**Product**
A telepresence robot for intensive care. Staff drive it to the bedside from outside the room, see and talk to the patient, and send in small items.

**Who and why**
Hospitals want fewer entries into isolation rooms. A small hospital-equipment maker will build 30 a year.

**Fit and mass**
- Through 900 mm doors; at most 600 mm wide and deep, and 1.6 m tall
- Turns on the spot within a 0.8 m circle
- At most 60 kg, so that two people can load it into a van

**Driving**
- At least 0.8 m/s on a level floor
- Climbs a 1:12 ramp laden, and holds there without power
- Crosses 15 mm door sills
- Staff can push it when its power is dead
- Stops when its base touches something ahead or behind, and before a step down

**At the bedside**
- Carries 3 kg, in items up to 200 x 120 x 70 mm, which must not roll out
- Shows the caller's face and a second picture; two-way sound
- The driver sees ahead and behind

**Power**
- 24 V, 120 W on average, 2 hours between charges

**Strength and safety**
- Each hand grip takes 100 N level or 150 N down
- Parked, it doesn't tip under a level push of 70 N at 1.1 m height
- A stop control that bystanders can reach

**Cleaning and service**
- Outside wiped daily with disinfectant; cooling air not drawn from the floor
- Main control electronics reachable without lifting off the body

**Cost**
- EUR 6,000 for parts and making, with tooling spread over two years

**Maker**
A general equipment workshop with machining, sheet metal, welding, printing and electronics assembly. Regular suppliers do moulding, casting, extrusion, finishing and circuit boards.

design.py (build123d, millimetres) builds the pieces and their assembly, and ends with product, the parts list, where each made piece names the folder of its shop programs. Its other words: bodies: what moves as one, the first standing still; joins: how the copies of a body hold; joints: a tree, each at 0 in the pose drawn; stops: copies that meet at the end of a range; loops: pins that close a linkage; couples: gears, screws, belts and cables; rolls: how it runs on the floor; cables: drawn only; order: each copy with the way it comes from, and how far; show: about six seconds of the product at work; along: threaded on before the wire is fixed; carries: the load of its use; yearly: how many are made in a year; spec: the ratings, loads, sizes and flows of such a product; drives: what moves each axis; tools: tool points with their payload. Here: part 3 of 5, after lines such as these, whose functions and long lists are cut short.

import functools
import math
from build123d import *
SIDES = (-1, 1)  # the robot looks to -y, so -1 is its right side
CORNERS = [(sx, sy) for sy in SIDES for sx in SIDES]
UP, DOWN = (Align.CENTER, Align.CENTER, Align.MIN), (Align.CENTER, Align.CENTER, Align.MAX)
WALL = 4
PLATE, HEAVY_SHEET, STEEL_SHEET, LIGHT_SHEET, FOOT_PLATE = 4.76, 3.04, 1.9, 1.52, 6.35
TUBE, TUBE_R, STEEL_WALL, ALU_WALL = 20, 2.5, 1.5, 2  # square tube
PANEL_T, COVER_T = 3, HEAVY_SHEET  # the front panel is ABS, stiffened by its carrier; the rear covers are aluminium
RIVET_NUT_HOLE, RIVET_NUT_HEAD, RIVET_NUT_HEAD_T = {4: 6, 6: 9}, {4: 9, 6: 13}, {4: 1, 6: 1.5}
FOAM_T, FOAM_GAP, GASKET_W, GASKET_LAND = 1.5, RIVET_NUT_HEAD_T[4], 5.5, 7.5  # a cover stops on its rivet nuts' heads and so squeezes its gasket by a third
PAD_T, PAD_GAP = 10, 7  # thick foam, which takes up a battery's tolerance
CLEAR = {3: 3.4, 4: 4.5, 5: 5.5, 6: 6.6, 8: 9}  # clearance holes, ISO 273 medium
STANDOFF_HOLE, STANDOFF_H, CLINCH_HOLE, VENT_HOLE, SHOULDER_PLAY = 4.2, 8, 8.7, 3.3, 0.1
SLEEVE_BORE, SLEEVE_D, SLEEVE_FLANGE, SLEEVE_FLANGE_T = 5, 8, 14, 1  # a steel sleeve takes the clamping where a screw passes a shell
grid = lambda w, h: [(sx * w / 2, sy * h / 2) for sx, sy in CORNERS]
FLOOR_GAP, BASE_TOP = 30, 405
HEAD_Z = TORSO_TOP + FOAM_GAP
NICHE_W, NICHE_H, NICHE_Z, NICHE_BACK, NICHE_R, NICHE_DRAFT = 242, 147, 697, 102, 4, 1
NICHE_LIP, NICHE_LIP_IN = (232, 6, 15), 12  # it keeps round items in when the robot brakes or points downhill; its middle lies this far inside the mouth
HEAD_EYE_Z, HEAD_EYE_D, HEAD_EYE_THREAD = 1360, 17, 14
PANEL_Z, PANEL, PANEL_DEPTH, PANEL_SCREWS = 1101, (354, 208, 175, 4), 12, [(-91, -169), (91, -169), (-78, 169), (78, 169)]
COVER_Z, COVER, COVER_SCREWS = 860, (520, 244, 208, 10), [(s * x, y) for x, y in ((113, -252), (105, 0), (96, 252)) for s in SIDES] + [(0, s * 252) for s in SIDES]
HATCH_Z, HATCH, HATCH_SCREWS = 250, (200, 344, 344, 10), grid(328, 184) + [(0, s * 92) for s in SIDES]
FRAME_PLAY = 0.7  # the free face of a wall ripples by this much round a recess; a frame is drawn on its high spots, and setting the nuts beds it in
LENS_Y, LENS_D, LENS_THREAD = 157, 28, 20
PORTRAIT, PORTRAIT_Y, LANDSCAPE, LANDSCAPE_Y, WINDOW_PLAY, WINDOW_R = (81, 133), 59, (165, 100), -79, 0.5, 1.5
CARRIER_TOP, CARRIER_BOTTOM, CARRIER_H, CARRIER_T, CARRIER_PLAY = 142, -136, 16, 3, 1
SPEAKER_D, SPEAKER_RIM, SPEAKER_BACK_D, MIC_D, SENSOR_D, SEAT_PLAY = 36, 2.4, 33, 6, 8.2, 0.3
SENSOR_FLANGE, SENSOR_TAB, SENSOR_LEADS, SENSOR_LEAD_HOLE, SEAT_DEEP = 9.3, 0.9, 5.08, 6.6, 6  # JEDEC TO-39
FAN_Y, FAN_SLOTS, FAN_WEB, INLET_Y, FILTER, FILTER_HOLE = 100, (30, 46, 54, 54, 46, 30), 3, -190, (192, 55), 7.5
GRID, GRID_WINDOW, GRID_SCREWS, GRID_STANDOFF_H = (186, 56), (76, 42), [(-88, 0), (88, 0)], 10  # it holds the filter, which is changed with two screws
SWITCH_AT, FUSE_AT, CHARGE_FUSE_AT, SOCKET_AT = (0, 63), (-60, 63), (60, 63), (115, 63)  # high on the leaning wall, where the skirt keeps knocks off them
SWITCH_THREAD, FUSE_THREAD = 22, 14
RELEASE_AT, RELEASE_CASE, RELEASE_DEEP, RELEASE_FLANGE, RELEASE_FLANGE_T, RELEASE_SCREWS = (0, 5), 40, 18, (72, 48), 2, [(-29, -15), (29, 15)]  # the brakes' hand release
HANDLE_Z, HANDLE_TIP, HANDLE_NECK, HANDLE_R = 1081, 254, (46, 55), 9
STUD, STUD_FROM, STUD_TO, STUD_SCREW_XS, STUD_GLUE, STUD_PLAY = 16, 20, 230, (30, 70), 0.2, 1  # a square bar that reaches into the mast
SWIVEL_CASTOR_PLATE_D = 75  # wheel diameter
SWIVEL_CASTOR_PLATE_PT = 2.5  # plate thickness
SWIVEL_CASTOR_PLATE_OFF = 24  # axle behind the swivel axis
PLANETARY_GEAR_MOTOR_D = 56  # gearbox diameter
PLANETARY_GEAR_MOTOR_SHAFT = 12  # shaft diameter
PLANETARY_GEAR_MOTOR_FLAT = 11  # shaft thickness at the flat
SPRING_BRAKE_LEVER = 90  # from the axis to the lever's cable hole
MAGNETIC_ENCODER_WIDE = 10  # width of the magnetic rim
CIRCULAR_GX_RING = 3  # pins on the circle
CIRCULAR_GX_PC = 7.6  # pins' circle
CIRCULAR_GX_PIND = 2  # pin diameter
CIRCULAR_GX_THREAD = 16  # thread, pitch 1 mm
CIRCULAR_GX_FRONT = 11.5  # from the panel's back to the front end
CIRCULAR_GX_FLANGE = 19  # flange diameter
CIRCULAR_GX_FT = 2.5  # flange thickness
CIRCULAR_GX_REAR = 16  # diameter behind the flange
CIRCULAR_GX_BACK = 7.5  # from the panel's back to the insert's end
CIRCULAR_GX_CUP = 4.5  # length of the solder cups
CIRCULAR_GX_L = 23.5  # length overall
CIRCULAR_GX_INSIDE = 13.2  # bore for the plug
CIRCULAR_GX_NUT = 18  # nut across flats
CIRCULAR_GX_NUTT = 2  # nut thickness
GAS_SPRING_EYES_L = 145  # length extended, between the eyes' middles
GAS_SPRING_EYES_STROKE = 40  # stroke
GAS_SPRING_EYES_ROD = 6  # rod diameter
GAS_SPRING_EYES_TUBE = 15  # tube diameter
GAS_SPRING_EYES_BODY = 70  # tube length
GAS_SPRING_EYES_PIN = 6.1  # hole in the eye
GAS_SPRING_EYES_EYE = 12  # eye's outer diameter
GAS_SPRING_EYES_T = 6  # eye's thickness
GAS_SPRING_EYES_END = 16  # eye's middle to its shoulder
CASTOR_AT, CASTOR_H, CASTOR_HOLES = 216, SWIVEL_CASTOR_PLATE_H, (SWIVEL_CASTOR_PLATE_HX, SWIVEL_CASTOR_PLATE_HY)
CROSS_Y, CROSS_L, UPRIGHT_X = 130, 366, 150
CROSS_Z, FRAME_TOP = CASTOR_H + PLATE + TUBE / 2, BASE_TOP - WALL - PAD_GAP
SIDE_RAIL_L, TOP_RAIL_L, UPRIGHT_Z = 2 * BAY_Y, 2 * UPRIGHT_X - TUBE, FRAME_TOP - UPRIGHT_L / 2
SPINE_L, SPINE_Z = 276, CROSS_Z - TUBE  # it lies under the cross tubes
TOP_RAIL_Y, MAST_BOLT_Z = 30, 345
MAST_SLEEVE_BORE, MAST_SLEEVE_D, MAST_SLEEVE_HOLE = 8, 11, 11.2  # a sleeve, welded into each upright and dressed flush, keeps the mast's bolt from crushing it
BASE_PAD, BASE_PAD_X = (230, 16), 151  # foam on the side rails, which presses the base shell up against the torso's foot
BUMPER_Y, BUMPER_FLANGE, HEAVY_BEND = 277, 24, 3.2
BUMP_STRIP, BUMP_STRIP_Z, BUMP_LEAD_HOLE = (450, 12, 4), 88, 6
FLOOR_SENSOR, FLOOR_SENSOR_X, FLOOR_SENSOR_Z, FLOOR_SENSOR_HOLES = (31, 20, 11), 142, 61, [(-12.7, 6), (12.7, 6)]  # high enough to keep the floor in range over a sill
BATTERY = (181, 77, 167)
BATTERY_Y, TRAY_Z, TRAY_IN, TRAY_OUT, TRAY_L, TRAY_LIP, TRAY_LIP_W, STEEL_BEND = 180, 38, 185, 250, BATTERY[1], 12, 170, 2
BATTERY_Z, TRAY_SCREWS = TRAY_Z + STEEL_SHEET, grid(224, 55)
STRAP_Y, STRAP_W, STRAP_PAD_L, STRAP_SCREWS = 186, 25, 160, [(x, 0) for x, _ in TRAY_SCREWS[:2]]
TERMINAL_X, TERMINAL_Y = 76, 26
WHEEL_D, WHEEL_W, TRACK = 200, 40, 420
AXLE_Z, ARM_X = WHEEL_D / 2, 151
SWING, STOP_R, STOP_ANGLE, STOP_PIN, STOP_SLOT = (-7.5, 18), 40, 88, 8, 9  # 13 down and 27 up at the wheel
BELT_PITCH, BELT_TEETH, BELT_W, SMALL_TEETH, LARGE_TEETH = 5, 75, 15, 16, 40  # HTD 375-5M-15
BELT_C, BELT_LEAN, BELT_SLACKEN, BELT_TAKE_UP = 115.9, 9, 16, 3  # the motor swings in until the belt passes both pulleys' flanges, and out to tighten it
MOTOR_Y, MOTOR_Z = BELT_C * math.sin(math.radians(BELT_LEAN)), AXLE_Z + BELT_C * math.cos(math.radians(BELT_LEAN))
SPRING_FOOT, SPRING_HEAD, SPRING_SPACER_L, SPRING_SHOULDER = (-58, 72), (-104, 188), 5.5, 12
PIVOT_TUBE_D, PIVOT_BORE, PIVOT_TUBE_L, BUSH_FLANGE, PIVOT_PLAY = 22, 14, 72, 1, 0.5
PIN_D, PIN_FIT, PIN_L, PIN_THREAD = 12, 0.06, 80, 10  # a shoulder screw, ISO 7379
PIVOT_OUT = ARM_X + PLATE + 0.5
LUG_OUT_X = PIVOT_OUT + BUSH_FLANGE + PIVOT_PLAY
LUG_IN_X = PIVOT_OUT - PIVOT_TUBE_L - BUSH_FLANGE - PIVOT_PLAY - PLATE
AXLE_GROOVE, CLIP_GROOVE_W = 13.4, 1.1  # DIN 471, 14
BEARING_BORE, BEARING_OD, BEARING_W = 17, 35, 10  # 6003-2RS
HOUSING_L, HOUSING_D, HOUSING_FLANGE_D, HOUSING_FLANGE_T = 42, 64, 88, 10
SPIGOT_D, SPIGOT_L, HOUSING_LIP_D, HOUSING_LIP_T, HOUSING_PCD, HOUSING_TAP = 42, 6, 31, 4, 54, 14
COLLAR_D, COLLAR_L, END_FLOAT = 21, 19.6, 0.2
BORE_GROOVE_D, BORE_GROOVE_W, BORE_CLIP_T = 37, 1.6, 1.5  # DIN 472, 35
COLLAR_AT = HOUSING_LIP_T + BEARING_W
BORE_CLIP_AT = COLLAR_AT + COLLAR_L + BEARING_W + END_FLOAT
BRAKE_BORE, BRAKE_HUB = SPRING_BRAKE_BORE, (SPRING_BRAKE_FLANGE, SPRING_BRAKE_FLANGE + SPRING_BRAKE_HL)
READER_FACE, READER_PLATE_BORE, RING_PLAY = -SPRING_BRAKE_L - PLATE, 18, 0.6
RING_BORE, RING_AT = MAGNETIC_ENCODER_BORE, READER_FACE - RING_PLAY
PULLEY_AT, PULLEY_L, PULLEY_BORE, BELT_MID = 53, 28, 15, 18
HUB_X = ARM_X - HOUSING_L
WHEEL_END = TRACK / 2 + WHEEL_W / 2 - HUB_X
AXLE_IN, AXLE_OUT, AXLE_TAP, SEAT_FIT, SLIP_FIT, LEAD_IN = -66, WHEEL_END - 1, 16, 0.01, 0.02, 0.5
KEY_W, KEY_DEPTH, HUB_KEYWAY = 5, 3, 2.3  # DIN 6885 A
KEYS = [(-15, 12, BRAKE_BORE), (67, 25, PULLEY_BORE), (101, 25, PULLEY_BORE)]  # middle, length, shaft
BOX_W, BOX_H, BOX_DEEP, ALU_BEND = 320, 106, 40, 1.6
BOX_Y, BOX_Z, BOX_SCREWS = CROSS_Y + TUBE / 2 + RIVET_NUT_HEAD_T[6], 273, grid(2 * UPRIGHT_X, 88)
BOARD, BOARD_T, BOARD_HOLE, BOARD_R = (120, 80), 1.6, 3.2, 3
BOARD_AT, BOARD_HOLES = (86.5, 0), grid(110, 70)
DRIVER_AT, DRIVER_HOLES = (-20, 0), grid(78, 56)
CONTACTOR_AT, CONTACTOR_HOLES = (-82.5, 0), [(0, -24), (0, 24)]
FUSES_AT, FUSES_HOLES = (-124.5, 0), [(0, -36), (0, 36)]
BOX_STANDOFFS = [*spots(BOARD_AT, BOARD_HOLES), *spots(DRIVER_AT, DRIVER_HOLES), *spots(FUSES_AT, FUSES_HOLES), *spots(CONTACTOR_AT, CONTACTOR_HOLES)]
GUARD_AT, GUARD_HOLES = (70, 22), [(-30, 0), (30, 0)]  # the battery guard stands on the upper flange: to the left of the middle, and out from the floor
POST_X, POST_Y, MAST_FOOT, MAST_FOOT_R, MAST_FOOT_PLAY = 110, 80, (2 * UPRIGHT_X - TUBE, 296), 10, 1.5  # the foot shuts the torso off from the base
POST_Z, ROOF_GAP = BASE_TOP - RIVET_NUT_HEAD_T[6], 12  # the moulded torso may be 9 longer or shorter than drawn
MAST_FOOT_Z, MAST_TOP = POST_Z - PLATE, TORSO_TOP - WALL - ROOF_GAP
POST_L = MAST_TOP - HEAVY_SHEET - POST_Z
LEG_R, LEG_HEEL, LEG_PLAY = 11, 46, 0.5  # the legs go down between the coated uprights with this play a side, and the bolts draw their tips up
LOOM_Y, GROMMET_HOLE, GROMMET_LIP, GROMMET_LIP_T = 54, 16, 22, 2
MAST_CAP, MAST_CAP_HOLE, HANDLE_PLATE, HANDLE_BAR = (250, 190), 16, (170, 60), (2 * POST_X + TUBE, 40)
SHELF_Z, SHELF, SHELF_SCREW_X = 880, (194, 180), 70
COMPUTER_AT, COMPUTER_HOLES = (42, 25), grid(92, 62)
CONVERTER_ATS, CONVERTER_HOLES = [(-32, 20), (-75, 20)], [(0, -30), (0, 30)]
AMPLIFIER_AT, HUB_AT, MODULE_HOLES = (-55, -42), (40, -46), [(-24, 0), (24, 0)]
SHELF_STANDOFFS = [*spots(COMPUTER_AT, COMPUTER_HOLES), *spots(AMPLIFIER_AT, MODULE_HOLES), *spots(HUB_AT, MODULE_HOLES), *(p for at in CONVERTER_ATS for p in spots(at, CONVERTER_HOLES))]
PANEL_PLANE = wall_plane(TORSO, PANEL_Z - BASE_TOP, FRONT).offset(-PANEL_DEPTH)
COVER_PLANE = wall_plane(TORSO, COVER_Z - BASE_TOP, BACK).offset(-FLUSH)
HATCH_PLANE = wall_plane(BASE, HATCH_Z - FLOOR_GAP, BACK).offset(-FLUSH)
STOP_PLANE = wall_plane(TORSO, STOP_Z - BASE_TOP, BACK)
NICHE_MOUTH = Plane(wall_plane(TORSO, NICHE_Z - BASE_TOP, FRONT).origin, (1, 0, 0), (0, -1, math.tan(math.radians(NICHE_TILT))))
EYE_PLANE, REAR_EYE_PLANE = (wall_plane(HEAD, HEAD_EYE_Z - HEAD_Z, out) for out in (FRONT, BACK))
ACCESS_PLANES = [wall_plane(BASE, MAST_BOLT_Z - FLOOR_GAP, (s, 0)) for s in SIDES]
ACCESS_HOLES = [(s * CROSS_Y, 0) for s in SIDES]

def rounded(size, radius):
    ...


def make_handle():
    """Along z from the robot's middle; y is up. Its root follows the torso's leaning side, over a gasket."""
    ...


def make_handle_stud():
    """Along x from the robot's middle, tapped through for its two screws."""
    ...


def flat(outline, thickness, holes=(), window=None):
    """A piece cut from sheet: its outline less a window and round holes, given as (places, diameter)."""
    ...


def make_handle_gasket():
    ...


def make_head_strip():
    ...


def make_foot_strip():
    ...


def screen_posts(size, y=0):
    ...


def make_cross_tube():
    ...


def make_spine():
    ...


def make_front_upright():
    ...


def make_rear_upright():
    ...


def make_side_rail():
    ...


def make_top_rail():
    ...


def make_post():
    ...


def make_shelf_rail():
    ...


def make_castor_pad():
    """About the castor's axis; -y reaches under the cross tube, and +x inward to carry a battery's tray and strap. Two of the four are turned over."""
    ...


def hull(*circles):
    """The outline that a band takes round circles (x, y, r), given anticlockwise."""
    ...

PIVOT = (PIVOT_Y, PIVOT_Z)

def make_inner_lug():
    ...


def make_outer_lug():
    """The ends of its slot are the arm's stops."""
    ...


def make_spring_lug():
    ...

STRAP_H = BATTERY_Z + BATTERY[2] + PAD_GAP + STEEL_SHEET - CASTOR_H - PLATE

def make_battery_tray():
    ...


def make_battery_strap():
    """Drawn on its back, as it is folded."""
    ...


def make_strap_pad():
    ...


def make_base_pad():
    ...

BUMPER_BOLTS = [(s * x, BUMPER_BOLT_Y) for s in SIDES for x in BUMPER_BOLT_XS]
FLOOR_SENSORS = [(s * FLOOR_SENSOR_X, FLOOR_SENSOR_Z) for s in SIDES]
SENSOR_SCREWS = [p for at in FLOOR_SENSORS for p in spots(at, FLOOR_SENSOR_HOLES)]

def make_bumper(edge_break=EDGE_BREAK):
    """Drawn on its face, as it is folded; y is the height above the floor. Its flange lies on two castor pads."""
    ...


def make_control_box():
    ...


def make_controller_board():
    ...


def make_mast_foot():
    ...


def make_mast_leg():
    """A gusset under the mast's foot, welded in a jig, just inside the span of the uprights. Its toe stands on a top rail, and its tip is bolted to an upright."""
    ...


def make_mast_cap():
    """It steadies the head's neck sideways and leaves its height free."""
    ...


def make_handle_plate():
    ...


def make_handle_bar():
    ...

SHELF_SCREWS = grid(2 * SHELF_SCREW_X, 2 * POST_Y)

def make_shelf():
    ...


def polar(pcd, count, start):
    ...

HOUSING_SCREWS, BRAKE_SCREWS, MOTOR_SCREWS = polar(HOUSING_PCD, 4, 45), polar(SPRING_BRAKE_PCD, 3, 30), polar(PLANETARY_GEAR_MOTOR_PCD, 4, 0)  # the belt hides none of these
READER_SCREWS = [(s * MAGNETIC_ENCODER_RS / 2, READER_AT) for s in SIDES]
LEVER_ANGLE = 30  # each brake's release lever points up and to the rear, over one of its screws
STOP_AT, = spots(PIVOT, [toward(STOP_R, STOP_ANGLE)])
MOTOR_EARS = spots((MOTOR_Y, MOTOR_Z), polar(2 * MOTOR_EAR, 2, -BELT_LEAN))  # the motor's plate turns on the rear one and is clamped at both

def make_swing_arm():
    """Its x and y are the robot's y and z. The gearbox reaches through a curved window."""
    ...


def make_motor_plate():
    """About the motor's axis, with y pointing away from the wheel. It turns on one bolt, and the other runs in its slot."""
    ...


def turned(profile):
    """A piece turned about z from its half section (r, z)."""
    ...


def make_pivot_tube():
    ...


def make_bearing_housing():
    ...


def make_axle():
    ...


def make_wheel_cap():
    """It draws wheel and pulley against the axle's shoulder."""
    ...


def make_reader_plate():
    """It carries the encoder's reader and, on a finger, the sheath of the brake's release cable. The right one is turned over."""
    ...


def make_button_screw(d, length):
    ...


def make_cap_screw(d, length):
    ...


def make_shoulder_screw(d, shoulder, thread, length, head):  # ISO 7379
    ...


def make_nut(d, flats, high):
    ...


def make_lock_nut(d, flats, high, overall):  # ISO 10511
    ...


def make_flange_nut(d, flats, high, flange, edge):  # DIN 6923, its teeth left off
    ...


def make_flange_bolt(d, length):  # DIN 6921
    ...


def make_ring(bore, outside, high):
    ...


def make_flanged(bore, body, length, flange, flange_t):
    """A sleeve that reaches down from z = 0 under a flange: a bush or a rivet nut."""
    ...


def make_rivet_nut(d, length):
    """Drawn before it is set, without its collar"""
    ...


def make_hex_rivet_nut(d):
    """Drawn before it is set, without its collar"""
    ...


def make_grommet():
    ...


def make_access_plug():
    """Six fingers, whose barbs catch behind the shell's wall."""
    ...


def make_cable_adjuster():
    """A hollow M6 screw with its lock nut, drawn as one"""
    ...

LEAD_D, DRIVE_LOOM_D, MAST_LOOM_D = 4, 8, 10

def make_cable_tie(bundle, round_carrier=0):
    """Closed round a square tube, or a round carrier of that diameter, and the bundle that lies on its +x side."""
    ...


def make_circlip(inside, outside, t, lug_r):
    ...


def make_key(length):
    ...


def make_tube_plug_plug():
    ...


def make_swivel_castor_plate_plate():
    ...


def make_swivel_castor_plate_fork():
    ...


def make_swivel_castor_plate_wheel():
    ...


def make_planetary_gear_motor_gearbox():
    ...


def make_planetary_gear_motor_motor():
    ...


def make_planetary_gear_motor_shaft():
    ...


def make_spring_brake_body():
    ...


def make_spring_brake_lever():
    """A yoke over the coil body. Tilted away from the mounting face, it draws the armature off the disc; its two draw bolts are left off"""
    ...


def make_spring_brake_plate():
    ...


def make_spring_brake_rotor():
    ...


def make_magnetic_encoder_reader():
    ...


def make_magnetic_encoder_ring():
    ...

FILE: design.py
def make_circular_gx_shell():
    with BuildPart() as shell:
        with BuildSketch(Plane.XY.offset(-CIRCULAR_GX_BACK)):
            Circle(CIRCULAR_GX_REAR / 2)
        extrude(amount=CIRCULAR_GX_BACK)
        with BuildSketch(Plane.XY.offset(-CIRCULAR_GX_FT)):
            Circle(CIRCULAR_GX_FLANGE / 2)
        extrude(amount=CIRCULAR_GX_FT)
        with BuildSketch():
            Circle(CIRCULAR_GX_THREAD / 2)
        extrude(amount=CIRCULAR_GX_FRONT)
        chamfer(shell.faces().sort_by(Axis.Z)[-1].edges(), 0.4)
        Cylinder(CIRCULAR_GX_INSIDE / 2, 3 * CIRCULAR_GX_L, mode=Mode.SUBTRACT)
        with Locations((0, CIRCULAR_GX_INSIDE / 2, 0)):  # the slot for the plug's key
            Box(2.2, 1.2, CIRCULAR_GX_FRONT + 1, align=(Align.CENTER, Align.CENTER, Align.MIN), mode=Mode.SUBTRACT)
    return shell.part


SOCKET_CONTACTS, CONTACT_D, CONTACT_SUNK = polar(CIRCULAR_GX_PC, CIRCULAR_GX_RING, 90 + 180 / CIRCULAR_GX_RING), CIRCULAR_GX_PIND + 0.6, 2


def make_circular_gx_insert():
    with BuildPart() as insert:
        with Locations((0, 0, -CIRCULAR_GX_BACK)):
            Cylinder(CIRCULAR_GX_INSIDE / 2 + 0.01, CIRCULAR_GX_BACK + 1, align=UP)
            Cylinder(CIRCULAR_GX_INSIDE / 2 - 0.9, CIRCULAR_GX_BACK + CIRCULAR_GX_FRONT - 0.5, align=UP)  # the plug's sleeve goes round it
        with Locations(*SOCKET_CONTACTS):
            Hole(CONTACT_D / 2 - 0.01)
    return insert.part


def make_circular_gx_pins():
    """Female contacts, sunk in the insert where nothing can bridge them."""
    with BuildPart() as pins:
        with Locations(*[(x, y, -CIRCULAR_GX_BACK - CIRCULAR_GX_CUP) for x, y in SOCKET_CONTACTS]):
            Cylinder(CONTACT_D / 2, CIRCULAR_GX_L - CONTACT_SUNK, align=UP)
            Cylinder(0.4 * CIRCULAR_GX_PIND, CIRCULAR_GX_CUP - 0.5, align=UP, mode=Mode.SUBTRACT)  # hollow ends for the solder
        with Locations(*[(x, y, 1) for x, y in SOCKET_CONTACTS]):
            Cylinder(CIRCULAR_GX_PIND / 2, CIRCULAR_GX_FRONT, align=UP, mode=Mode.SUBTRACT)
    return pins.part


def make_circular_gx_nut():
    with BuildPart() as nut:
        with BuildSketch(Plane.XY.offset(2)):
            RegularPolygon(CIRCULAR_GX_NUT / 2, 6, major_radius=False)
            Circle(CIRCULAR_GX_THREAD / 2 + 0.04, mode=Mode.SUBTRACT)
        extrude(amount=CIRCULAR_GX_NUTT)
    return nut.part


def gas_spring_eyes_helper(x, way):
    with BuildPart() as eye:  # a flat eye at x, its neck pointing along way
        Cylinder(GAS_SPRING_EYES_EYE / 2, GAS_SPRING_EYES_T)
        with Locations((way * (GAS_SPRING_EYES_END - 3) / 2, 0, 0)):
            Box(GAS_SPRING_EYES_END - 3, 0.8 * GAS_SPRING_EYES_EYE, GAS_SPRING_EYES_T)
        with Locations(Location((way * (GAS_SPRING_EYES_END - 1.5), 0, 0), (0, 90, 0))):
            Cylinder(0.45 * GAS_SPRING_EYES_EYE, 3)  # the round shoulder
        Cylinder(GAS_SPRING_EYES_PIN / 2, GAS_SPRING_EYES_T, mode=Mode.SUBTRACT)
    return eye.part.moved(Location((x, 0, 0)))


def make_gas_spring_eyes_tube():
    with BuildPart() as tube:
        with Locations(Location((GAS_SPRING_EYES_END, 0, 0), (0, 90, 0))):
            Cylinder(GAS_SPRING_EYES_TUBE / 2, GAS_SPRING_EYES_BODY, align=(Align.CENTER, Align.CENTER, Align.MIN))
        fillet(tube.faces().sort_by(Axis.X)[0].edges(), 0.2 * GAS_SPRING_EYES_TUBE)
        fillet(tube.faces().sort_by(Axis.X)[-1].edges(), 0.1 * GAS_SPRING_EYES_TUBE)
        with Locations(Location((GAS_SPRING_EYES_END + GAS_SPRING_EYES_BODY - 0.6 * GAS_SPRING_EYES_TUBE, 0, 0), (0, 90, 0))):
            Torus(GAS_SPRING_EYES_TUBE / 2 + 0.6, 1.2, mode=Mode.SUBTRACT)  # the groove rolled in to hold the rod's guide
        with Locations(Location((GAS_SPRING_EYES_END + GAS_SPRING_EYES_BODY, 0, 0), (0, 90, 0))):
            Cylinder(GAS_SPRING_EYES_ROD / 2 + 0.1, GAS_SPRING_EYES_BODY - 6, align=(Align.CENTER, Align.CENTER, Align.MAX), mode=Mode.SUBTRACT)
        add(gas_spring_eyes_helper(0, 1))
    return tube.part


def make_gas_spring_eyes_rod():
    with BuildPart() as rod:
        with Locations(Location((GAS_SPRING_EYES_L - GAS_SPRING_EYES_END, 0, 0), (0, 90, 0))):
            Cylinder(GAS_SPRING_EYES_ROD / 2, GAS_SPRING_EYES_L - 2 * GAS_SPRING_EYES_END - 8 - GAS_SPRING_EYES_STROKE, align=(Align.CENTER, Align.CENTER, Align.MAX))  # its inner end stops short of the tube's end when pushed in
        add(gas_spring_eyes_helper(GAS_SPRING_EYES_L, -1))
    return rod.part


# ================================================================ Wheels and belts as bought
def keyed_bore(d, length):
    """A bore from z = 0 up, with its keyway to -y."""
    with BuildPart() as bore:
        Cylinder(d / 2, length, align=UP)
        Box(KEY_W, d / 2 + HUB_KEYWAY, length, align=(Align.CENTER, Align.MAX, Align.MIN))
    return bore.part


WHEEL_HUB_L, RIM_D = WHEEL_END - PULLEY_AT - PULLEY_L, 170


def make_wheel_centre():
    """From the hub's inner end outward."""
    inner, mid = WHEEL_HUB_L - WHEEL_W, WHEEL_HUB_L - WHEEL_W / 2
    with BuildPart() as centre:
        add(turned([(0, 0), (17, 0), (19, mid - 3), (RIM_D / 2 - 6, mid - 3), (RIM_D / 2 - 4, inner), (RIM_D / 2, inner), (RIM_D / 2, WHEEL_HUB_L),
                    (RIM_D / 2 - 4, WHEEL_HUB_L), (RIM_D / 2 - 6, mid + 3), (19, mid + 3), (17, WHEEL_HUB_L), (0, WHEEL_HUB_L)]))
        with PolarLocations(50, 5, 90):
            Hole(18)
        add(keyed_bore(PULLEY_BORE, WHEEL_HUB_L), mode=Mode.SUBTRACT)
    return centre.part


def make_tyre():
    with BuildPart() as tyre:
        add(make_ring(RIM_D, WHEEL_D, WHEEL_W))
        fillet([e for e in tyre.edges().filter_by(GeomType.CIRCLE) if e.radius > RIM_D / 2 + 1], 8)
    return tyre.part


BELT_LAND, BELT_BACK, BELT_TOOTH = 0.57, 1.17, [(0.8, 1.9), (1.35, 0)]  # HTD 5M
pitch_radius = lambda teeth: teeth * BELT_PITCH / (2 * math.pi)
SET_SCREW_Z, SMALL_HUB, LARGE_HUB = 4, 24, 40
SET_SCREW_TURNS = [Rot(0, 0, 0), Rot(0, 0, 90)]  # the first bears on the flat or the key


def pulley(teeth, flange, hub, bore):
    rim = pitch_radius(teeth) - BELT_LAND
    with BuildPart() as part:
        Cylinder(hub / 2, 8, align=UP)
        with Locations((0, 0, 8), (0, 0, PULLEY_L - 1.5)):
            Cylinder(flange / 2, 1.5, align=UP)
        with BuildSketch(Plane.XY.offset(9.5)):
            Circle(rim)
            with PolarLocations(rim, teeth):
                Polygon((0.3, 1.7), (-2.16, 1.05), (-2.16, -1.05), (0.3, -1.7), align=None, mode=Mode.SUBTRACT)
        extrude(amount=PULLEY_L - 11)
        add(bore, mode=Mode.SUBTRACT)
        with Locations(*[turn * Location((0, 0, SET_SCREW_Z), (90, 0, 0)) for turn in SET_SCREW_TURNS]):
            Cylinder(2.5, hub, align=UP, mode=Mode.SUBTRACT)
    return part.part


def make_motor_pulley():
    return pulley(SMALL_TEETH, 28, SMALL_HUB, Solid.make_cylinder(6, PULLEY_L))


def make_wheel_pulley():
    return pulley(LARGE_TEETH, 70, LARGE_HUB, keyed_bore(PULLEY_BORE, PULLEY_L))


def make_set_screw(length):
    with BuildPart() as part:
        Cylinder(2.5, length, align=DOWN)
        with BuildSketch():
            RegularPolygon(1.25, 6, major_radius=False)
        extrude(amount=-2.5, mode=Mode.SUBTRACT)
    return part.part


def make_belt():
    """Round the wheel's pulley at the origin and the motor's on +x."""
    r1, r2 = pitch_radius(LARGE_TEETH), pitch_radius(SMALL_TEETH)
    a = math.asin((r1 - r2) / BELT_C)
    small, run, loop = r2 * (math.pi / 2 - a), BELT_C * math.cos(a), BELT_TEETH * BELT_PITCH

    def point(s, h):  # s along the pitch line from the motor's end, h outside it
        if s > loop / 2:
            x, y = point(loop - s, h)
            return x, -y
        turn = s / r2 if s < small else math.pi / 2 - a + max(s - small - run, 0) / r1
        along = min(max(s - small, 0) / run, 1)
        r = r2 + (r1 - r2) * along + h
        return BELT_C * (1 - along) + r * math.cos(turn), r * math.sin(turn)

    tooth = [(-u, depth) for u, depth in BELT_TOOTH[::-1]] + BELT_TOOTH
    back = hull((0, 0, r1 + BELT_BACK), (BELT_C, 0, r2 + BELT_BACK))
    with BuildPart() as belt:
        with BuildSketch():
            add(back)
            Polygon(*[point((k + 0.5) * BELT_PITCH + u, -BELT_LAND - depth) for k in range(BELT_TEETH) for u, depth in tooth], align=None, mode=Mode.SUBTRACT)
        extrude(amount=BELT_W / 2, both=True)
    return belt.part


def make_ring_screw():
    with BuildPart() as part:
        Cylinder(1.5, 5, align=DOWN)
    return part.part


# ================================================================ Bought electrics
def make_battery():
    with BuildPart() as battery:
        Box(*BATTERY, align=UP)
        fillet(battery.edges().filter_by(Axis.Z), 4)
        for s in SIDES:
            with Locations((s * (TERMINAL_X + 5), TERMINAL_Y + 3, BATTERY[2])):
                Box(32, 26, 12, align=DOWN, mode=Mode.SUBTRACT)
            with Locations((s * TERMINAL_X, TERMINAL_Y, BATTERY[2] - 12)):
                Cylinder(6, 10, align=UP)
    return battery.part


def module(size, holes, *blocks):
    """A unit on a board or a foot 1.6 thick, with its larger parts as blocks (x, y, wide, deep, high, fins)."""
    with BuildPart() as unit:
        add(flat(rounded(size, 3), BOARD_T, [(holes, BOARD_HOLE)]))
        for x, y, w, d, h, fins in blocks:
            with Locations((x, y, BOARD_T)):
                Box(w, d, h, align=UP)
            if fins:
                with Locations((x, y, BOARD_T + h)), GridLocations(w / fins, 1, fins - 1, 1):
                    Box(0.6 * w / fins, d, h / 2, align=DOWN, mode=Mode.SUBTRACT)
    return unit.part


def make_motor_driver():
    return module((85, 63), DRIVER_HOLES, (0, -6, 60, 26, 14, 8), (0, 24, 46, 10, 12, 0), (-35, 0, 6, 16, 9, 0))


def make_converter():
    return module((40, 68), CONVERTER_HOLES, (0, 0, 40, 36, 20, 6), (0, -21, 20, 6, 10, 0), (0, 21, 20, 6, 10, 0))


def make_fuse_block():
    return module((44, 80), FUSES_HOLES, (0, 0, 44, 60, 12, 0), *[(0, y, 19, 5, 24, 0) for y in (-21, -7, 7, 21)])


def make_contactor():
    return module((32, 56), CONTACTOR_HOLES, (0, 0, 30, 30, 22, 0), *[(x, y, 6.3, 0.8, 28, 0) for x, y in grid(16, 18)])


def make_battery_guard():
    return module((68, 34), GUARD_HOLES, (0, -6, 44, 20, 12, 6), (0, 11, 40, 10, 12, 0))


def make_computer():
    return module((100, 70), COMPUTER_HOLES, (0, -4, 44, 36, 18, 8), (-14, 27, 16, 16, 15, 0), (6, 27, 16, 16, 15, 0), (26, 29, 15, 12, 13, 0), (-42, 0, 10, 30, 9, 0))


def make_amplifier():
    return module((56, 36), MODULE_HOLES, (0, 2, 16, 16, 8, 4), (0, -13, 22, 8, 10, 0), (0, 15, 14, 6, 8, 0))


def make_usb_hub():
    return module((56, 36), MODULE_HOLES, *[(x, -10, 15, 16, 15, 0) for x in (-9, 9)], (0, 13, 12, 10, 10, 0))


SCREEN_FACE = PANEL_T - 0.7


def make_screen(size, border):
    w, h = size
    with BuildPart() as screen:
        with BuildSketch(Plane.XY.offset(SCREEN_FACE)):
            RectangleRounded(w, h, WINDOW_R)
        extrude(amount=-8)
        with Locations((0, 0, SCREEN_FACE)):
            Box(w - 2 * border, h - 2 * border, 1.5, align=DOWN, mode=Mode.SUBTRACT)
        with Locations((0, 0, CARRIER_T - CARRIER_H)):
            Box(36, 24, 8, align=UP)  # its sockets
            with Locations(*screen_posts(size)):
                Cylinder(3, 8, align=UP)
                Cylinder(1.5, 6.5, align=UP, mode=Mode.SUBTRACT)
    return screen.part


def make_screen_glass(size, border):
    with BuildPart() as glass:
        with Locations((0, 0, SCREEN_FACE - 1.5)):
            Box(size[0] - 2 * border, size[1] - 2 * border, 1.1, align=UP)
    return glass.part


def make_camera(bezel, thread):
    r, neck = bezel / 2, thread / 2
    return turned([(0, -2), (0.7 * r, -2), (0.7 * r, 0.4), (0.85 * r, 1.2), (r - 0.5, 1.2), (r, 0.7), (r, 0), (neck, 0), (neck, -12), (neck - 1, -12), (neck - 1, -30), (0, -30)])


def make_lens(bezel):
    with BuildPart() as lens:
        with Locations((0, 0, -2)):
            Cylinder(0.35 * bezel, 2.3, align=UP)
        fillet(lens.edges().group_by(Axis.Z)[-1], 1)
    return lens.part


def make_speaker():
    r = SPEAKER_D / 2
    return turned([(r - 1.5, 0), (r, 0), (r, -SPEAKER_RIM), (14.5, -SPEAKER_RIM), (14.5, -3), (8, -3), (8, -5.5), (0, -5.5), (0, -0.8), (6, -1.9), (r - 1.5, -0.8)])


def make_microphone():
    return turned([(0, -SEAT_DEEP), (MIC_D / 2, -SEAT_DEEP), (MIC_D / 2, 0), (2, 0), (2, -0.5), (0, -0.5)])


SENSOR_LEAD_L = 13


def make_thermometer():
    with BuildPart() as sensor:
        add(turned([(0, -SEAT_DEEP), (SENSOR_D / 2, -SEAT_DEEP), (SENSOR_D / 2, SCREEN_FACE), (2, SCREEN_FACE), (2, SCREEN_FACE - 0.8), (0, SCREEN_FACE - 0.8)]))
        with BuildSketch(Plane.XY.offset(-SEAT_DEEP)):
            Circle(SENSOR_FLANGE / 2)
            Rectangle(SENSOR_TAB, SENSOR_FLANGE / 2 + SENSOR_TAB, align=(Align.CENTER, Align.MIN))
        extrude(amount=0.7)
        with Locations((0, 0, -SEAT_DEEP)), PolarLocations(SENSOR_LEADS / 2, 4, 45):
            Cylinder(0.23, SENSOR_LEAD_L, align=DOWN)
    return sensor.part


def make_thermometer_window():
    return turned([(0, SCREEN_FACE - 0.8), (2, SCREEN_FACE - 0.8), (2, SCREEN_FACE - 0.2), (0, SCREEN_FACE - 0.2)])


def panel_device(collar, high, thread, deep, bore, sunk):
    """A collar on the panel's face at z = 0, a threaded neck, and the contacts behind it."""
    return turned([(0, high - sunk), (bore / 2, high - sunk), (bore / 2, high), (collar / 2 - 1, high), (collar / 2, high - 1), (collar / 2, 0), (thread / 2, 0), (thread / 2, -13),
                   (thread / 2 - 1, -13), (thread / 2 - 1, -deep), (0, -deep)])

def make_switch_body():
    return panel_device(30, 6, SWITCH_THREAD, 36, 12.2, 5)


def make_switch_knob():
    with BuildPart() as knob:
        add(turned([(0, 1), (6, 1), (6, 6.2), (12, 6.2), (12, 10), (0, 10)]))
        with Locations((0, 0, 10)):
            Box(6, 24, 8, align=UP)
    return knob.part


def make_fuse_holder():
    return panel_device(19, 10, FUSE_THREAD, 38, 8, 1)


def make_release_body():
    """A case behind a flange. Its drum draws both cables 12.5 in a quarter turn, and its switch closes as the drum leaves its rest."""
    with BuildPart() as body:
        add(flat(rounded(RELEASE_FLANGE, 6), RELEASE_FLANGE_T, [(RELEASE_SCREWS, CLEAR[4])]))
        with BuildSketch():
            RectangleRounded(RELEASE_CASE, RELEASE_CASE, 4)
        extrude(amount=-RELEASE_DEEP)
        with Locations((0, 0, RELEASE_FLANGE_T)):
            Cylinder(5.05, 10, align=DOWN, mode=Mode.SUBTRACT)
    return body.part


def make_release_lever():
    with BuildPart() as lever:
        with BuildSketch(Plane.XY.offset(RELEASE_FLANGE_T + 3)):
            add(hull((0, 0, 11), (50, 0, 5)))
        extrude(amount=8)
        fillet(lever.edges().group_by(Axis.Z)[-1], 2)
        with Locations((0, 0, RELEASE_FLANGE_T - 10)):
            Cylinder(5, 13, align=UP)
    return lever.part


def make_bump_strip():
    with BuildPart() as strip:
        Box(*BUMP_STRIP, align=DOWN)
        fillet(strip.edges().filter_by(Axis.X).group_by(Axis.Z)[0], 2)
    return strip.part


def make_floor_sensor():
    """It lies on its side, and looks along -y."""
    with BuildPart() as sensor:
        Box(*FLOOR_SENSOR, align=UP)
        fillet(sensor.edges().filter_by(Axis.Z), 1.5)
        with Locations(*FLOOR_SENSOR_HOLES):
            Hole(3 / 2)
        with Locations((0, -FLOOR_SENSOR[1] / 2, FLOOR_SENSOR[2] / 2)):
            Box(20, 1, 8, mode=Mode.SUBTRACT)  # its window
    return sensor.part


# ================================================================ Places
def frame(origin, z, x=None):
    """A place whose z looks along z."""
    return Location(Plane(origin, x or ((0, 1, 0) if z[0] else (1, 0, 0)), z))


def across(s, x, y, z, inward=False):
    return frame((s * x, y, z), (-s if inward else s, 0, 0))


def side_plate(s, x, y=0, z=0):
    """A plate that stands lengthwise with its inner face at x."""
    return frame((x if s > 0 else -x - PLATE, y, z), (1, 0, 0))


def hub(s, z=0):
    return frame((s * (HUB_X + z), 0, AXLE_Z), (s, 0, 0), (0, s, 0))


LEAN_Y, LEAN_Z = math.sin(math.radians(BELT_LEAN)), math.cos(math.radians(BELT_LEAN))


def motor(s, z=0):
    return frame((s * (ARM_X + PLATE + z), MOTOR_Y, MOTOR_Z), (s, 0, 0), (0, s * LEAN_Z, -s * LEAN_Y))


def brake(s):
    """On the housing's flange, with y along the release lever."""
    return hub(s) * Rot(0, 0, s * (90 + LEVER_ANGLE)) * FLIP


def bumper_at(s):
    return frame((0, s * BUMPER_Y, 0), (0, -s, 0), (s, 0, 0))


def gas_spring(s):
    return frame((s * SPRING_X, *SPRING_HEAD), (1, 0, 0), SPRING_WAY)


def end(s, y, z):
    """At the front (s = -1) or the back of the chassis, with y looking outward."""
    return Pos(0, s * y, z) * Rot(0, 0, 90 - 90 * s)


def on(place, points, z=0):
    return [place * Pos(x, y, z) for x, y in points]


FLIP, ALONG_Y = Rot(180, 0, 0), Rot(0, 0, 90)
QUARTER, SHAFT_TURN = Rot(0, 0, -90), Rot(0, 0, 2.5 * 360 / SMALL_TEETH)  # in mesh with the belt, and with the set screws between the motor's screws
CASTOR_AXLE = (0, SWIVEL_CASTOR_PLATE_OFF, SWIVEL_CASTOR_PLATE_D / 2 - CASTOR_H)
MOTOR_PULLEY_AT = HUB_X + PULLEY_AT - ARM_X - PLATE
SPRING_X = ARM_X - (SPRING_SPACER_L + SPRING_SHOULDER) / 2
SPRING_WAY, SPRING_FITTED = (0, SPRING_FOOT[0] - SPRING_HEAD[0], SPRING_FOOT[1] - SPRING_HEAD[1]), math.dist(SPRING_FOOT, SPRING_HEAD)
SPRING_EYES = [(s, eye) for s in SIDES for eye in (SPRING_FOOT, SPRING_HEAD)]
CASTORS = [Pos(sx * CASTOR_AT, sy * CASTOR_AT, CASTOR_H) for sx, sy in CORNERS]
AT_BASE, AT_TORSO, AT_HEAD, AT_SHELF = (Pos(0, 0, z) for z in (FLOOR_GAP, BASE_TOP, HEAD_Z, SHELF_Z + TUBE / 2 + RIVET_NUT_HEAD_T[4]))
AT_BOX = frame((0, BOX_Y, BOX_Z), (0, 1, 0), (-1, 0, 0))
AT_GUARD = Pos(GUARD_AT[0], BOX_Y + GUARD_AT[1], BOX_Z + BOX_H / 2 - LIGHT_SHEET)
LEG_X = MAST_FOOT[0] / 2 - LEG_PLAY - PLATE
AT_PANEL, AT_COVER, AT_HATCH = (at * Location(floor.offset(FOAM_GAP)) for at, floor in ((AT_TORSO, PANEL_PLANE), (AT_TORSO, COVER_PLANE), (AT_BASE, HATCH_PLANE)))
AT_STOP, AT_EYE, AT_REAR_EYE = AT_TORSO * Location(STOP_PLANE), AT_HEAD * Location(EYE_PLANE), AT_HEAD * Location(REAR_EYE_PLANE)
AT_LENS, AT_FAN, AT_INLET = AT_PANEL * Pos(0, LENS_Y, PANEL_T), AT_COVER * Pos(0, FAN_Y, 0) * Rot(0, 180, 0), AT_COVER * Pos(0, INLET_Y, COVER_T) * FLIP
AT_SWITCH, AT_FUSE, AT_CHARGE_FUSE, AT_RELEASE, AT_SOCKET = *on(AT_HATCH, (SWITCH_AT, FUSE_AT, CHARGE_FUSE_AT, RELEASE_AT), COVER_T), AT_HATCH * Pos(*SOCKET_AT)
AT_BAR = frame((0, STUD / 2, HANDLE_Z), (0, 1, 0), (-1, 0, 0))
LIP_DROP = NICHE_H / 2 - (NICHE_MOUTH.origin.Y + NICHE_BACK + NICHE_LIP_IN) * math.tan(math.radians(NICHE_DRAFT))  # from the niche's axis to its floor
AT_LIP = AT_TORSO * Location(NICHE_MOUTH) * Pos(0, -LIP_DROP, -NICHE_LIP_IN) * Rot(NICHE_DRAFT - 90, 0, 0)
ACCESS_PLUGS = [at for face in ACCESS_PLANES for at in on(AT_BASE * Location(face), ACCESS_HOLES)]
BEHIND_WALL = Pos(0, 0, -FOAM_GAP - WALL - FRAME_PLAY - LIGHT_SHEET)  # a frame behind its cover's seat
UNDER = Pos(0, 0, -(FOAM_GAP + FOAM_T) / 2)  # a gasket under its cover
COVERS = [(AT_PANEL, PANEL_SCREWS, PANEL_T), (AT_COVER, COVER_SCREWS, COVER_T), (AT_HATCH, HATCH_SCREWS, COVER_T)]
RING_SCREW_Z, READER_GRIP = MAGNETIC_ENCODER_WIDE + 4, 6.8
GEARBOX_TURN = Rot(0, 0, 45)
LEAD_TIE_Z, DRIVE_TIE_Z, MOTOR_TIE_X, SPINE_TIE_Y, LOOM_TIE_ZS = 290, 177, 116, 70, (500, 680, 850)
behind = lambda place, t: place * Pos(0, 0, -t) * FLIP

if __name__ == "__main__":
    cross_tube, front_upright, rear_upright, side_rail, top_rail = make_cross_tube(), make_front_upright(), make_rear_upright(), make_side_rail(), make_top_rail()
    castor_pad, inner_lug, outer_lug, spring_lug = make_castor_pad(), make_inner_lug(), make_outer_lug(), make_spring_lug()
    battery_tray, battery_strap, strap_pad, battery, tube_plug = make_battery_tray(), make_battery_strap(), make_strap_pad(), make_battery(), make_tube_plug_plug()
    castor_plate, castor_fork, castor_wheel = make_swivel_castor_plate_plate(), make_swivel_castor_plate_fork(), make_swivel_castor_plate_wheel()
    bumper, bump_strip, floor_sensor, base_pad, access_plug = make_bumper(), make_bump_strip(), make_floor_sensor(), make_base_pad(), make_access_plug()
    swing_arm, motor_plate, pivot_tube, housing, axle, reader_plate = make_swing_arm(), make_motor_plate(), make_pivot_tube(), make_bearing_housing(), make_axle(), make_reader_plate()
    gearbox, motor_can, motor_shaft = make_planetary_gear_motor_gearbox(), make_planetary_gear_motor_motor(), make_planetary_gear_motor_shaft()
    motor_pulley, wheel_pulley, belt = make_motor_pulley(), make_wheel_pulley(), make_belt()
    brake_body, brake_plate, brake_rotor = make_spring_brake_body(), make_spring_brake_plate(), make_spring_brake_rotor()
    brake_lever, cable_adjuster = make_spring_brake_lever(), make_cable_adjuster()
    encoder_ring, encoder_reader = make_magnetic_encoder_ring(), make_magnetic_encoder_reader()
    wheel_centre, tyre, wheel_cap, spring_tube, spring_rod = make_wheel_centre(), make_tyre(), make_wheel_cap(), make_gas_spring_eyes_tube(), make_gas_spring_eyes_rod()
    inner_ring, outer_ring = make_ring(BEARING_BORE, 22.8, BEARING_W), make_ring(23.2, BEARING_OD, BEARING_W)
    post, shelf_rail, mast_leg, handle_plate, handle, stud = make_post(), make_shelf_rail(), make_mast_leg(), make_handle_plate(), make_handle(), make_handle_stud()
    handle_gasket, head_strip, foot_strip, fuse_holder = make_handle_gasket(), make_head_strip(), make_foot_strip(), make_fuse_holder()
    head_camera, head_lens = make_camera(HEAD_EYE_D, HEAD_EYE_THREAD), make_lens(HEAD_EYE_D)
    rivet_nut, shelf_nut, shell_nut, foot_nut = make_rivet_nut(6, 14), make_rivet_nut(4, 10), make_hex_rivet_nut(4), make_hex_rivet_nut(6)
    bush, clinch_nut = make_flanged(PIN_D + PIN_FIT, PIVOT_BORE, 11, 20, BUSH_FLANGE), make_flanged(6, CLINCH_HOLE, 0.9, 11, 4)
    mast_sleeve = make_ring(MAST_SLEEVE_BORE, MAST_SLEEVE_D, TUBE)
    standoff, grid_standoff, speaker, converter = make_ring(3, STANDOFF_HOLE, STANDOFF_H), make_ring(3, STANDOFF_HOLE, GRID_STANDOFF_H), make_speaker(), make_converter()
    head_sleeve, spacer = make_flanged(SLEEVE_BORE, SLEEVE_D, WALL, SLEEVE_FLANGE, SLEEVE_FLANGE_T), make_ring(6.2, 10, SPRING_SPACER_L)
    lead_tie, drive_tie, loom_tie, motor_tie = make_cable_tie(LEAD_D), make_cable_tie(DRIVE_LOOM_D), make_cable_tie(MAST_LOOM_D), make_cable_tie(DRIVE_LOOM_D, PLANETARY_GEAR_MOTOR_D)
    button = {size: make_button_screw(*size) for size in ((4, 12), (4, 20), (4, 25), (5, 12), (5, 16), (8, 20))}
    cap = {size: make_cap_screw(*size) for size in ((3, 8), (3, 10), (4, 6), (4, 12), (4, 25), (4, 55), (6, 16), (6, 20))}
    bolt = {size: make_flange_bolt(*size) for size in ((5, 10), (6, 20), (6, 25), (6, 30))}
    nut = {d: make_nut(d, *size) for d, size in {14: (18, 3), 20: (24, 3), 22: (27, 4)}.items()}
    lock_nut = {d: make_lock_nut(d, *size) for d, size in {4: (7, 3.2, 5), 8: (13, 6.8, 9.2)}.items()}
    flange_nut = {d: make_flange_nut(d, *size) for d, size in {5: (8, 5, 11.8, 1), 6: (10, 6, 14.2, 1.1), 10: (15, 10, 21.8, 1.5)}.items()}
    pivot_screw = make_shoulder_screw(PIN_D, PIN_L, PIN_THREAD, 16, (18, 8, 6))
    stop_screw, spring_screw = make_shoulder_screw(STOP_PIN, 10, 6, 11, (13, 5.5, 4)), make_shoulder_screw(6, SPRING_SHOULDER, 5, 9.5, (10, 4.5, 3))
    axle_clip, bore_clip = make_circlip(AXLE_GROOVE, 17.6, 1, 8.8), make_circlip(31, BORE_GROOVE_D, BORE_CLIP_T, 15.2)
    key = {length: make_key(length) for _, length, _ in KEYS}
    short_set_screw, long_set_screw, ring_screw = make_set_screw(6), make_set_screw(10), make_ring_screw()
    key_seat = lambda s, middle, d: hub(s) * frame((0, KEY_DEPTH - d / 2, middle), (0, -1, 0), (0, 0, 1))
    radial = lambda r, z: Pos(0, -r, z) * Rot(90, 0, 0)
    motor_seats = (PLANETARY_GEAR_MOTOR_FLAT - PLANETARY_GEAR_MOTOR_SHAFT / 2, PLANETARY_GEAR_MOTOR_SHAFT / 2)
    axle_seats = (PULLEY_BORE / 2 - KEY_DEPTH + KEY_W, (PULLEY_BORE - SLIP_FIT) / 2)
    bearings = [hub(s, z) for s in SIDES for z in (HOUSING_LIP_T, COLLAR_AT + COLLAR_L)]
    standoffs = on(AT_BOX, BOX_STANDOFFS) + on(AT_GUARD, GUARD_HOLES) + on(AT_SHELF, SHELF_STANDOFFS)

    assembly = Compound(children=[
        *[Pos(0, s * CROSS_Y, CROSS_Z) * cross_tube for s in SIDES],  # Cross tube
        Pos(0, 0, SPINE_Z) * ALONG_Y * make_spine(),  # Spine-1
        *[frame((s * UPRIGHT_X, -CROSS_Y, UPRIGHT_Z), (0, 1, 0), (0, 0, 1)) * front_upright for s in SIDES],  # Front upright
        *[frame((s * UPRIGHT_X, CROSS_Y, UPRIGHT_Z), (0, 1, 0), (0, 0, 1)) * rear_upright for s in SIDES],  # Rear upright
        *[Pos(s * UPRIGHT_X, 0, FRAME_TOP - TUBE / 2) * ALONG_Y * side_rail for s in SIDES],  # Side rail
        *[Pos(0, s * TOP_RAIL_Y, FRAME_TOP - TUBE / 2) * top_rail for s in SIDES],  # Top rail
        *[frame((sx * CASTOR_AT, sy * CASTOR_AT, CASTOR_H + PLATE * (sx == sy)), (0, 0, -sx * sy), (-sx, 0, 0)) * castor_pad for sx, sy in CORNERS],  # Castor pad
        *[end(s, BATTERY_Y, TRAY_Z) * battery_tray for s in SIDES],  # Battery tray
        *[side_plate(s, LUG_IN_X, *PIVOT) * inner_lug for s in SIDES],  # Inner lug
        *[side_plate(s, LUG_OUT_X, *PIVOT) * outer_lug for s in SIDES],  # Outer lug
        *[side_plate(s, ARM_X, *SPRING_HEAD) * spring_lug for s in SIDES],  # Spring lug
        *[across(sx, CROSS_L / 2, sy * CROSS_Y, CROSS_Z) * tube_plug for sx, sy in CORNERS],  # Tube plug
        *[at * rivet_nut for at in on(AT_BOX, BOX_SCREWS, -RIVET_NUT_HEAD_T[6])],  # Rivet nut
        *[Pos(s * BASE_PAD_X, 0, FRAME_TOP) * ALONG_Y * base_pad for s in SIDES],  # Base pad
        *[at * castor_plate for at in CASTORS],  # Castor plate
        *[at * QUARTER * castor_fork for at in CASTORS],  # Castor fork
        *[at * QUARTER * castor_wheel for at in CASTORS],  # Castor wheel
        *[at * FLIP * button[8, 20] for castor in CASTORS for at in on(castor, grid(*CASTOR_HOLES), -SWIVEL_CASTOR_PLATE_PT)],  # Castor screw
        *[at * lock_nut[8] for castor in CASTORS for at in on(castor, grid(*CASTOR_HOLES), PLATE)],  # Castor nut
        *[end(s, BATTERY_Y, BATTERY_Z) * battery for s in SIDES],  # Battery
        *[end(s, STRAP_Y, BATTERY_Z + BATTERY[2] + PAD_GAP - PAD_T) * strap_pad for s in SIDES],  # Strap pad
        *[end(s, STRAP_Y, CASTOR_H + PLATE + STRAP_H) * FLIP * battery_strap for s in SIDES],  # Battery strap
        *[at * FLIP * cap[4, 6] for s in SIDES for at in on(end(s, BATTERY_Y, CASTOR_H - STEEL_SHEET), TRAY_SCREWS)],  # Tray screw
        *[at * cap[4, 6] for s in SIDES for at in on(end(s, STRAP_Y, CASTOR_H + PLATE + STEEL_SHEET), STRAP_SCREWS)],  # Strap screw
        *[bumper_at(s) * bumper for s in SIDES],  # Bumper
        *[at * bolt[5, 10] for s in SIDES for at in on(end(s, 0, CASTOR_H + PLATE + HEAVY_SHEET), BUMPER_BOLTS)],  # Bumper bolt
        *[bumper_at(s) * Pos(0, BUMP_STRIP_Z) * bump_strip for s in SIDES],  # Bump strip
        *[at * floor_sensor for s in SIDES for at in on(bumper_at(s), FLOOR_SENSORS, HEAVY_SHEET)],  # Floor sensor
        *[at * FLIP * cap[3, 10] for s in SIDES for at in on(bumper_at(s), SENSOR_SCREWS)],  # Sensor screw

        *[side_plate(s, ARM_X) * swing_arm for s in SIDES],  # Swing arm
        *[across(s, PIVOT_OUT, *PIVOT, True) * pivot_tube for s in SIDES],  # Pivot tube
        *[across(s, x, *PIVOT, x < ARM_X) * bush for s in SIDES for x in (PIVOT_OUT - PIVOT_TUBE_L, PIVOT_OUT)],  # Pivot bush
        *[across(s, LUG_IN_X + PLATE, *PIVOT) * pivot_screw for s in SIDES],  # Pivot screw
        *[across(s, LUG_IN_X, *PIVOT, True) * flange_nut[PIN_THREAD] for s in SIDES],  # Pivot nut
        *[across(s, ARM_X + PLATE, *STOP_AT) * stop_screw for s in SIDES],  # Stop screw
        *[across(s, ARM_X, *STOP_AT, True) * flange_nut[6] for s in SIDES],  # Stop nut
        *[gas_spring(s) * spring_tube for s in SIDES],  # Gas spring tube
        *[gas_spring(s) * Pos(SPRING_FITTED - GAS_SPRING_EYES_L) * spring_rod for s in SIDES],  # Gas spring rod
        *[across(s, ARM_X, *eye, True) * spacer for s, eye in SPRING_EYES],  # Eye spacer
        *[across(s, ARM_X, *eye, True) * spring_screw for s, eye in SPRING_EYES],  # Eye screw
        *[across(s, ARM_X + PLATE, *eye) * flange_nut[5] for s, eye in SPRING_EYES],  # Eye nut
        *[hub(s) * housing for s in SIDES],  # Bearing housing
        *[at * button[5, 16] for s in SIDES for at in on(hub(s), HOUSING_SCREWS, HOUSING_L + PLATE)],  # Housing screw
        *[at * inner_ring for at in bearings],  # Bearing inner ring
        *[at * outer_ring for at in bearings],  # Bearing outer ring
        *[hub(s, BORE_CLIP_AT) * bore_clip for s in SIDES],  # Bore circlip
        *[hub(s) * axle for s in SIDES],  # Axle
        *[key_seat(s, middle, d) * key[length] for s in SIDES for middle, length, d in KEYS[:1]],  # Brake key
        *[key_seat(s, middle, d) * key[length] for s in SIDES for middle, length, d in KEYS[1:]],  # Drive key
        *[brake(s) * brake_body for s in SIDES],  # Brake body
        *[brake(s) * brake_plate for s in SIDES],  # Brake armature
        *[brake(s) * brake_lever for s in SIDES],  # Brake lever
        *[hub(s) * FLIP * brake_rotor for s in SIDES],  # Brake rotor
        *[hub(s, -BRAKE_HUB[1] - 1.05) * axle_clip for s in SIDES],  # Axle circlip
        *[frame((s * (HUB_X + READER_FACE + PLATE / 2) - PLATE / 2, 0, AXLE_Z), (1, 0, 0)) * reader_plate for s in SIDES],  # Reader plate
        *[brake(s) * Pos(0, SPRING_BRAKE_LEVER, -READER_FACE) * cable_adjuster for s in SIDES],  # Cable adjuster
        *[at * FLIP * cap[4, 55] for s in SIDES for at in on(hub(s), BRAKE_SCREWS, READER_FACE)],  # Brake screw
        *[hub(s, RING_AT) * FLIP * encoder_ring for s in SIDES],  # Encoder ring
        *[hub(s, RING_AT) * turn * radial((RING_BORE - SLIP_FIT) / 2 + 5, -RING_SCREW_Z) * ring_screw for s in SIDES for turn in SET_SCREW_TURNS],  # Ring set screw
        *[hub(s, READER_FACE) * FLIP * QUARTER * encoder_reader for s in SIDES],  # Encoder reader
        *[at * FLIP * cap[3, 10] for s in SIDES for at in on(hub(s), READER_SCREWS, READER_FACE - READER_GRIP)],  # Reader screw
        *[motor(s) * GEARBOX_TURN * gearbox for s in SIDES],  # Gearbox
        *[motor(s) * GEARBOX_TURN * motor_can for s in SIDES],  # Motor
        *[motor(s) * SHAFT_TURN * QUARTER * motor_shaft for s in SIDES],  # Motor shaft
        *[side_plate(s, ARM_X + PLATE, MOTOR_Y, MOTOR_Z) * Rot(0, 0, -BELT_LEAN) * motor_plate for s in SIDES],  # Motor plate
        *[across(s, ARM_X + 2 * PLATE, *ear) * bolt[5, 10] for s in SIDES for ear in MOTOR_EARS],  # Motor plate bolt
        *[at * button[5, 12] for s in SIDES for at in on(motor(s), MOTOR_SCREWS, PLATE)],  # Motor screw
        *[motor(s, MOTOR_PULLEY_AT) * SHAFT_TURN * motor_pulley for s in SIDES],  # Motor pulley
        *[motor(s, MOTOR_PULLEY_AT) * SHAFT_TURN * turn * radial(r + 6, SET_SCREW_Z) * short_set_screw for s in SIDES for turn, r in zip(SET_SCREW_TURNS, motor_seats)],  # Motor pulley set screw
        *[hub(s, PULLEY_AT) * wheel_pulley for s in SIDES],  # Wheel pulley
        *[hub(s, PULLEY_AT) * turn * radial(r + 10, SET_SCREW_Z) * long_set_screw for s in SIDES for turn, r in zip(SET_SCREW_TURNS, axle_seats)],  # Wheel pulley set screw
        *[frame((s * (HUB_X + PULLEY_AT + BELT_MID), 0, AXLE_Z), (1, 0, 0), (0, LEAN_Y, LEAN_Z)) * belt for s in SIDES],  # Belt
        *[hub(s, PULLEY_AT + PULLEY_L) * wheel_centre for s in SIDES],  # Wheel centre
        *[hub(s, WHEEL_END - WHEEL_W) * tyre for s in SIDES],  # Tyre
        *[hub(s, WHEEL_END) * wheel_cap for s in SIDES],  # Wheel cap
        *[hub(s, WHEEL_END + PLATE) * cap[6, 20] for s in SIDES],  # Wheel screw

        AT_BOX * make_control_box(),  # Control box-1
        *[at * cap[6, 16] for at in on(AT_BOX, BOX_SCREWS, LIGHT_SHEET)],  # Box screw
        *[frame((sx * UPRIGHT_X, sy * CROSS_Y, LEAD_TIE_Z), (0, 0, 1), (sx, 0, 0)) * lead_tie for sx, sy in CORNERS],  # Lead tie
        *[frame((0, s * SPINE_TIE_Y, SPINE_Z), (0, 1, 0), (-1, 0, 0)) * lead_tie for s in SIDES],  # Spine tie
        *[frame((s * UPRIGHT_X, CROSS_Y, DRIVE_TIE_Z), (0, 0, 1), (-s, 0, 0)) * drive_tie for s in SIDES],  # Drive tie
        *[frame((s * MOTOR_TIE_X, MOTOR_Y, MOTOR_Z), (1, 0, 0), (0, 0, -1)) * motor_tie for s in SIDES],  # Motor tie
        *[Pos(-POST_X, POST_Y, z) * QUARTER * loom_tie for z in LOOM_TIE_ZS],  # Loom tie
        *[at * standoff for at in standoffs],  # Standoff
        *[at * Pos(0, 0, STANDOFF_H + BOARD_T) * cap[3, 8] for at in standoffs],  # Board screw
        AT_BOX * Pos(*BOARD_AT, STANDOFF_H) * make_controller_board(),  # Controller board-1
        AT_BOX * Pos(*DRIVER_AT, STANDOFF_H) * make_motor_driver(),  # Motor driver-1
        AT_SHELF * Pos(*CONVERTER_ATS[0], STANDOFF_H) * converter,  # Converter 12 V-1
        AT_SHELF * Pos(*CONVERTER_ATS[1], STANDOFF_H) * converter,  # Converter 5 V-1
        AT_BOX * Pos(*FUSES_AT, STANDOFF_H) * make_fuse_block(),  # Fuse block-1
        AT_BOX * Pos(*CONTACTOR_AT, STANDOFF_H) * make_contactor(),  # Contactor-1
        AT_GUARD * Pos(0, 0, STANDOFF_H) * make_battery_guard(),  # Battery guard-1

        Pos(0, 0, MAST_FOOT_Z) * make_mast_foot(),  # Mast foot-1
        *[frame((sx * (LEG_X + PLATE / 2) - sy * PLATE / 2, 0, MAST_FOOT_Z), (sy, 0, 0), (0, sy, 0)) * mast_leg for sx, sy in CORNERS],  # Mast leg
        *[across(sx, LEG_X, sy * CROSS_Y, MAST_BOLT_Z, True) * clinch_nut for sx, sy in CORNERS],  # Mast nut
        Pos(-POST_X, LOOM_Y, MAST_FOOT_Z) * make_grommet(),  # Loom grommet-1
        *[Pos(sx * POST_X, sy * POST_Y, POST_Z + POST_L / 2) * Rot(0, -90 * sx, 0) * post for sx, sy in CORNERS],  # Post
        *[Pos(0, s * POST_Y, SHELF_Z) * shelf_rail for s in SIDES],  # Shelf rail
        *[across(s, HANDLE_BAR[0] / 2, 0, HANDLE_Z) * handle_plate for s in SIDES],  # Handle plate
        AT_BAR * make_handle_bar(),  # Handle bar-1
        Pos(0, 0, POST_Z + POST_L) * make_mast_cap(),  # Mast cap-1
        *[across(sx, UPRIGHT_X + TUBE / 2, sy * CROSS_Y, MAST_BOLT_Z) * bolt[6, 30] for sx, sy in CORNERS],  # Mast bolt
        *[across(sx, UPRIGHT_X - TUBE / 2, sy * CROSS_Y, MAST_BOLT_Z) * mast_sleeve for sx, sy in CORNERS],  # Mast sleeve
        *[at * shelf_nut for at in on(AT_SHELF, SHELF_SCREWS, -RIVET_NUT_HEAD_T[4])],  # Shelf nut
        AT_SHELF * make_shelf(),  # Shelf-1
        *[at * cap[4, 12] for at in on(AT_SHELF, SHELF_SCREWS, LIGHT_SHEET)],  # Shelf screw
        AT_SHELF * Pos(*COMPUTER_AT, STANDOFF_H) * make_computer(),  # Computer-1
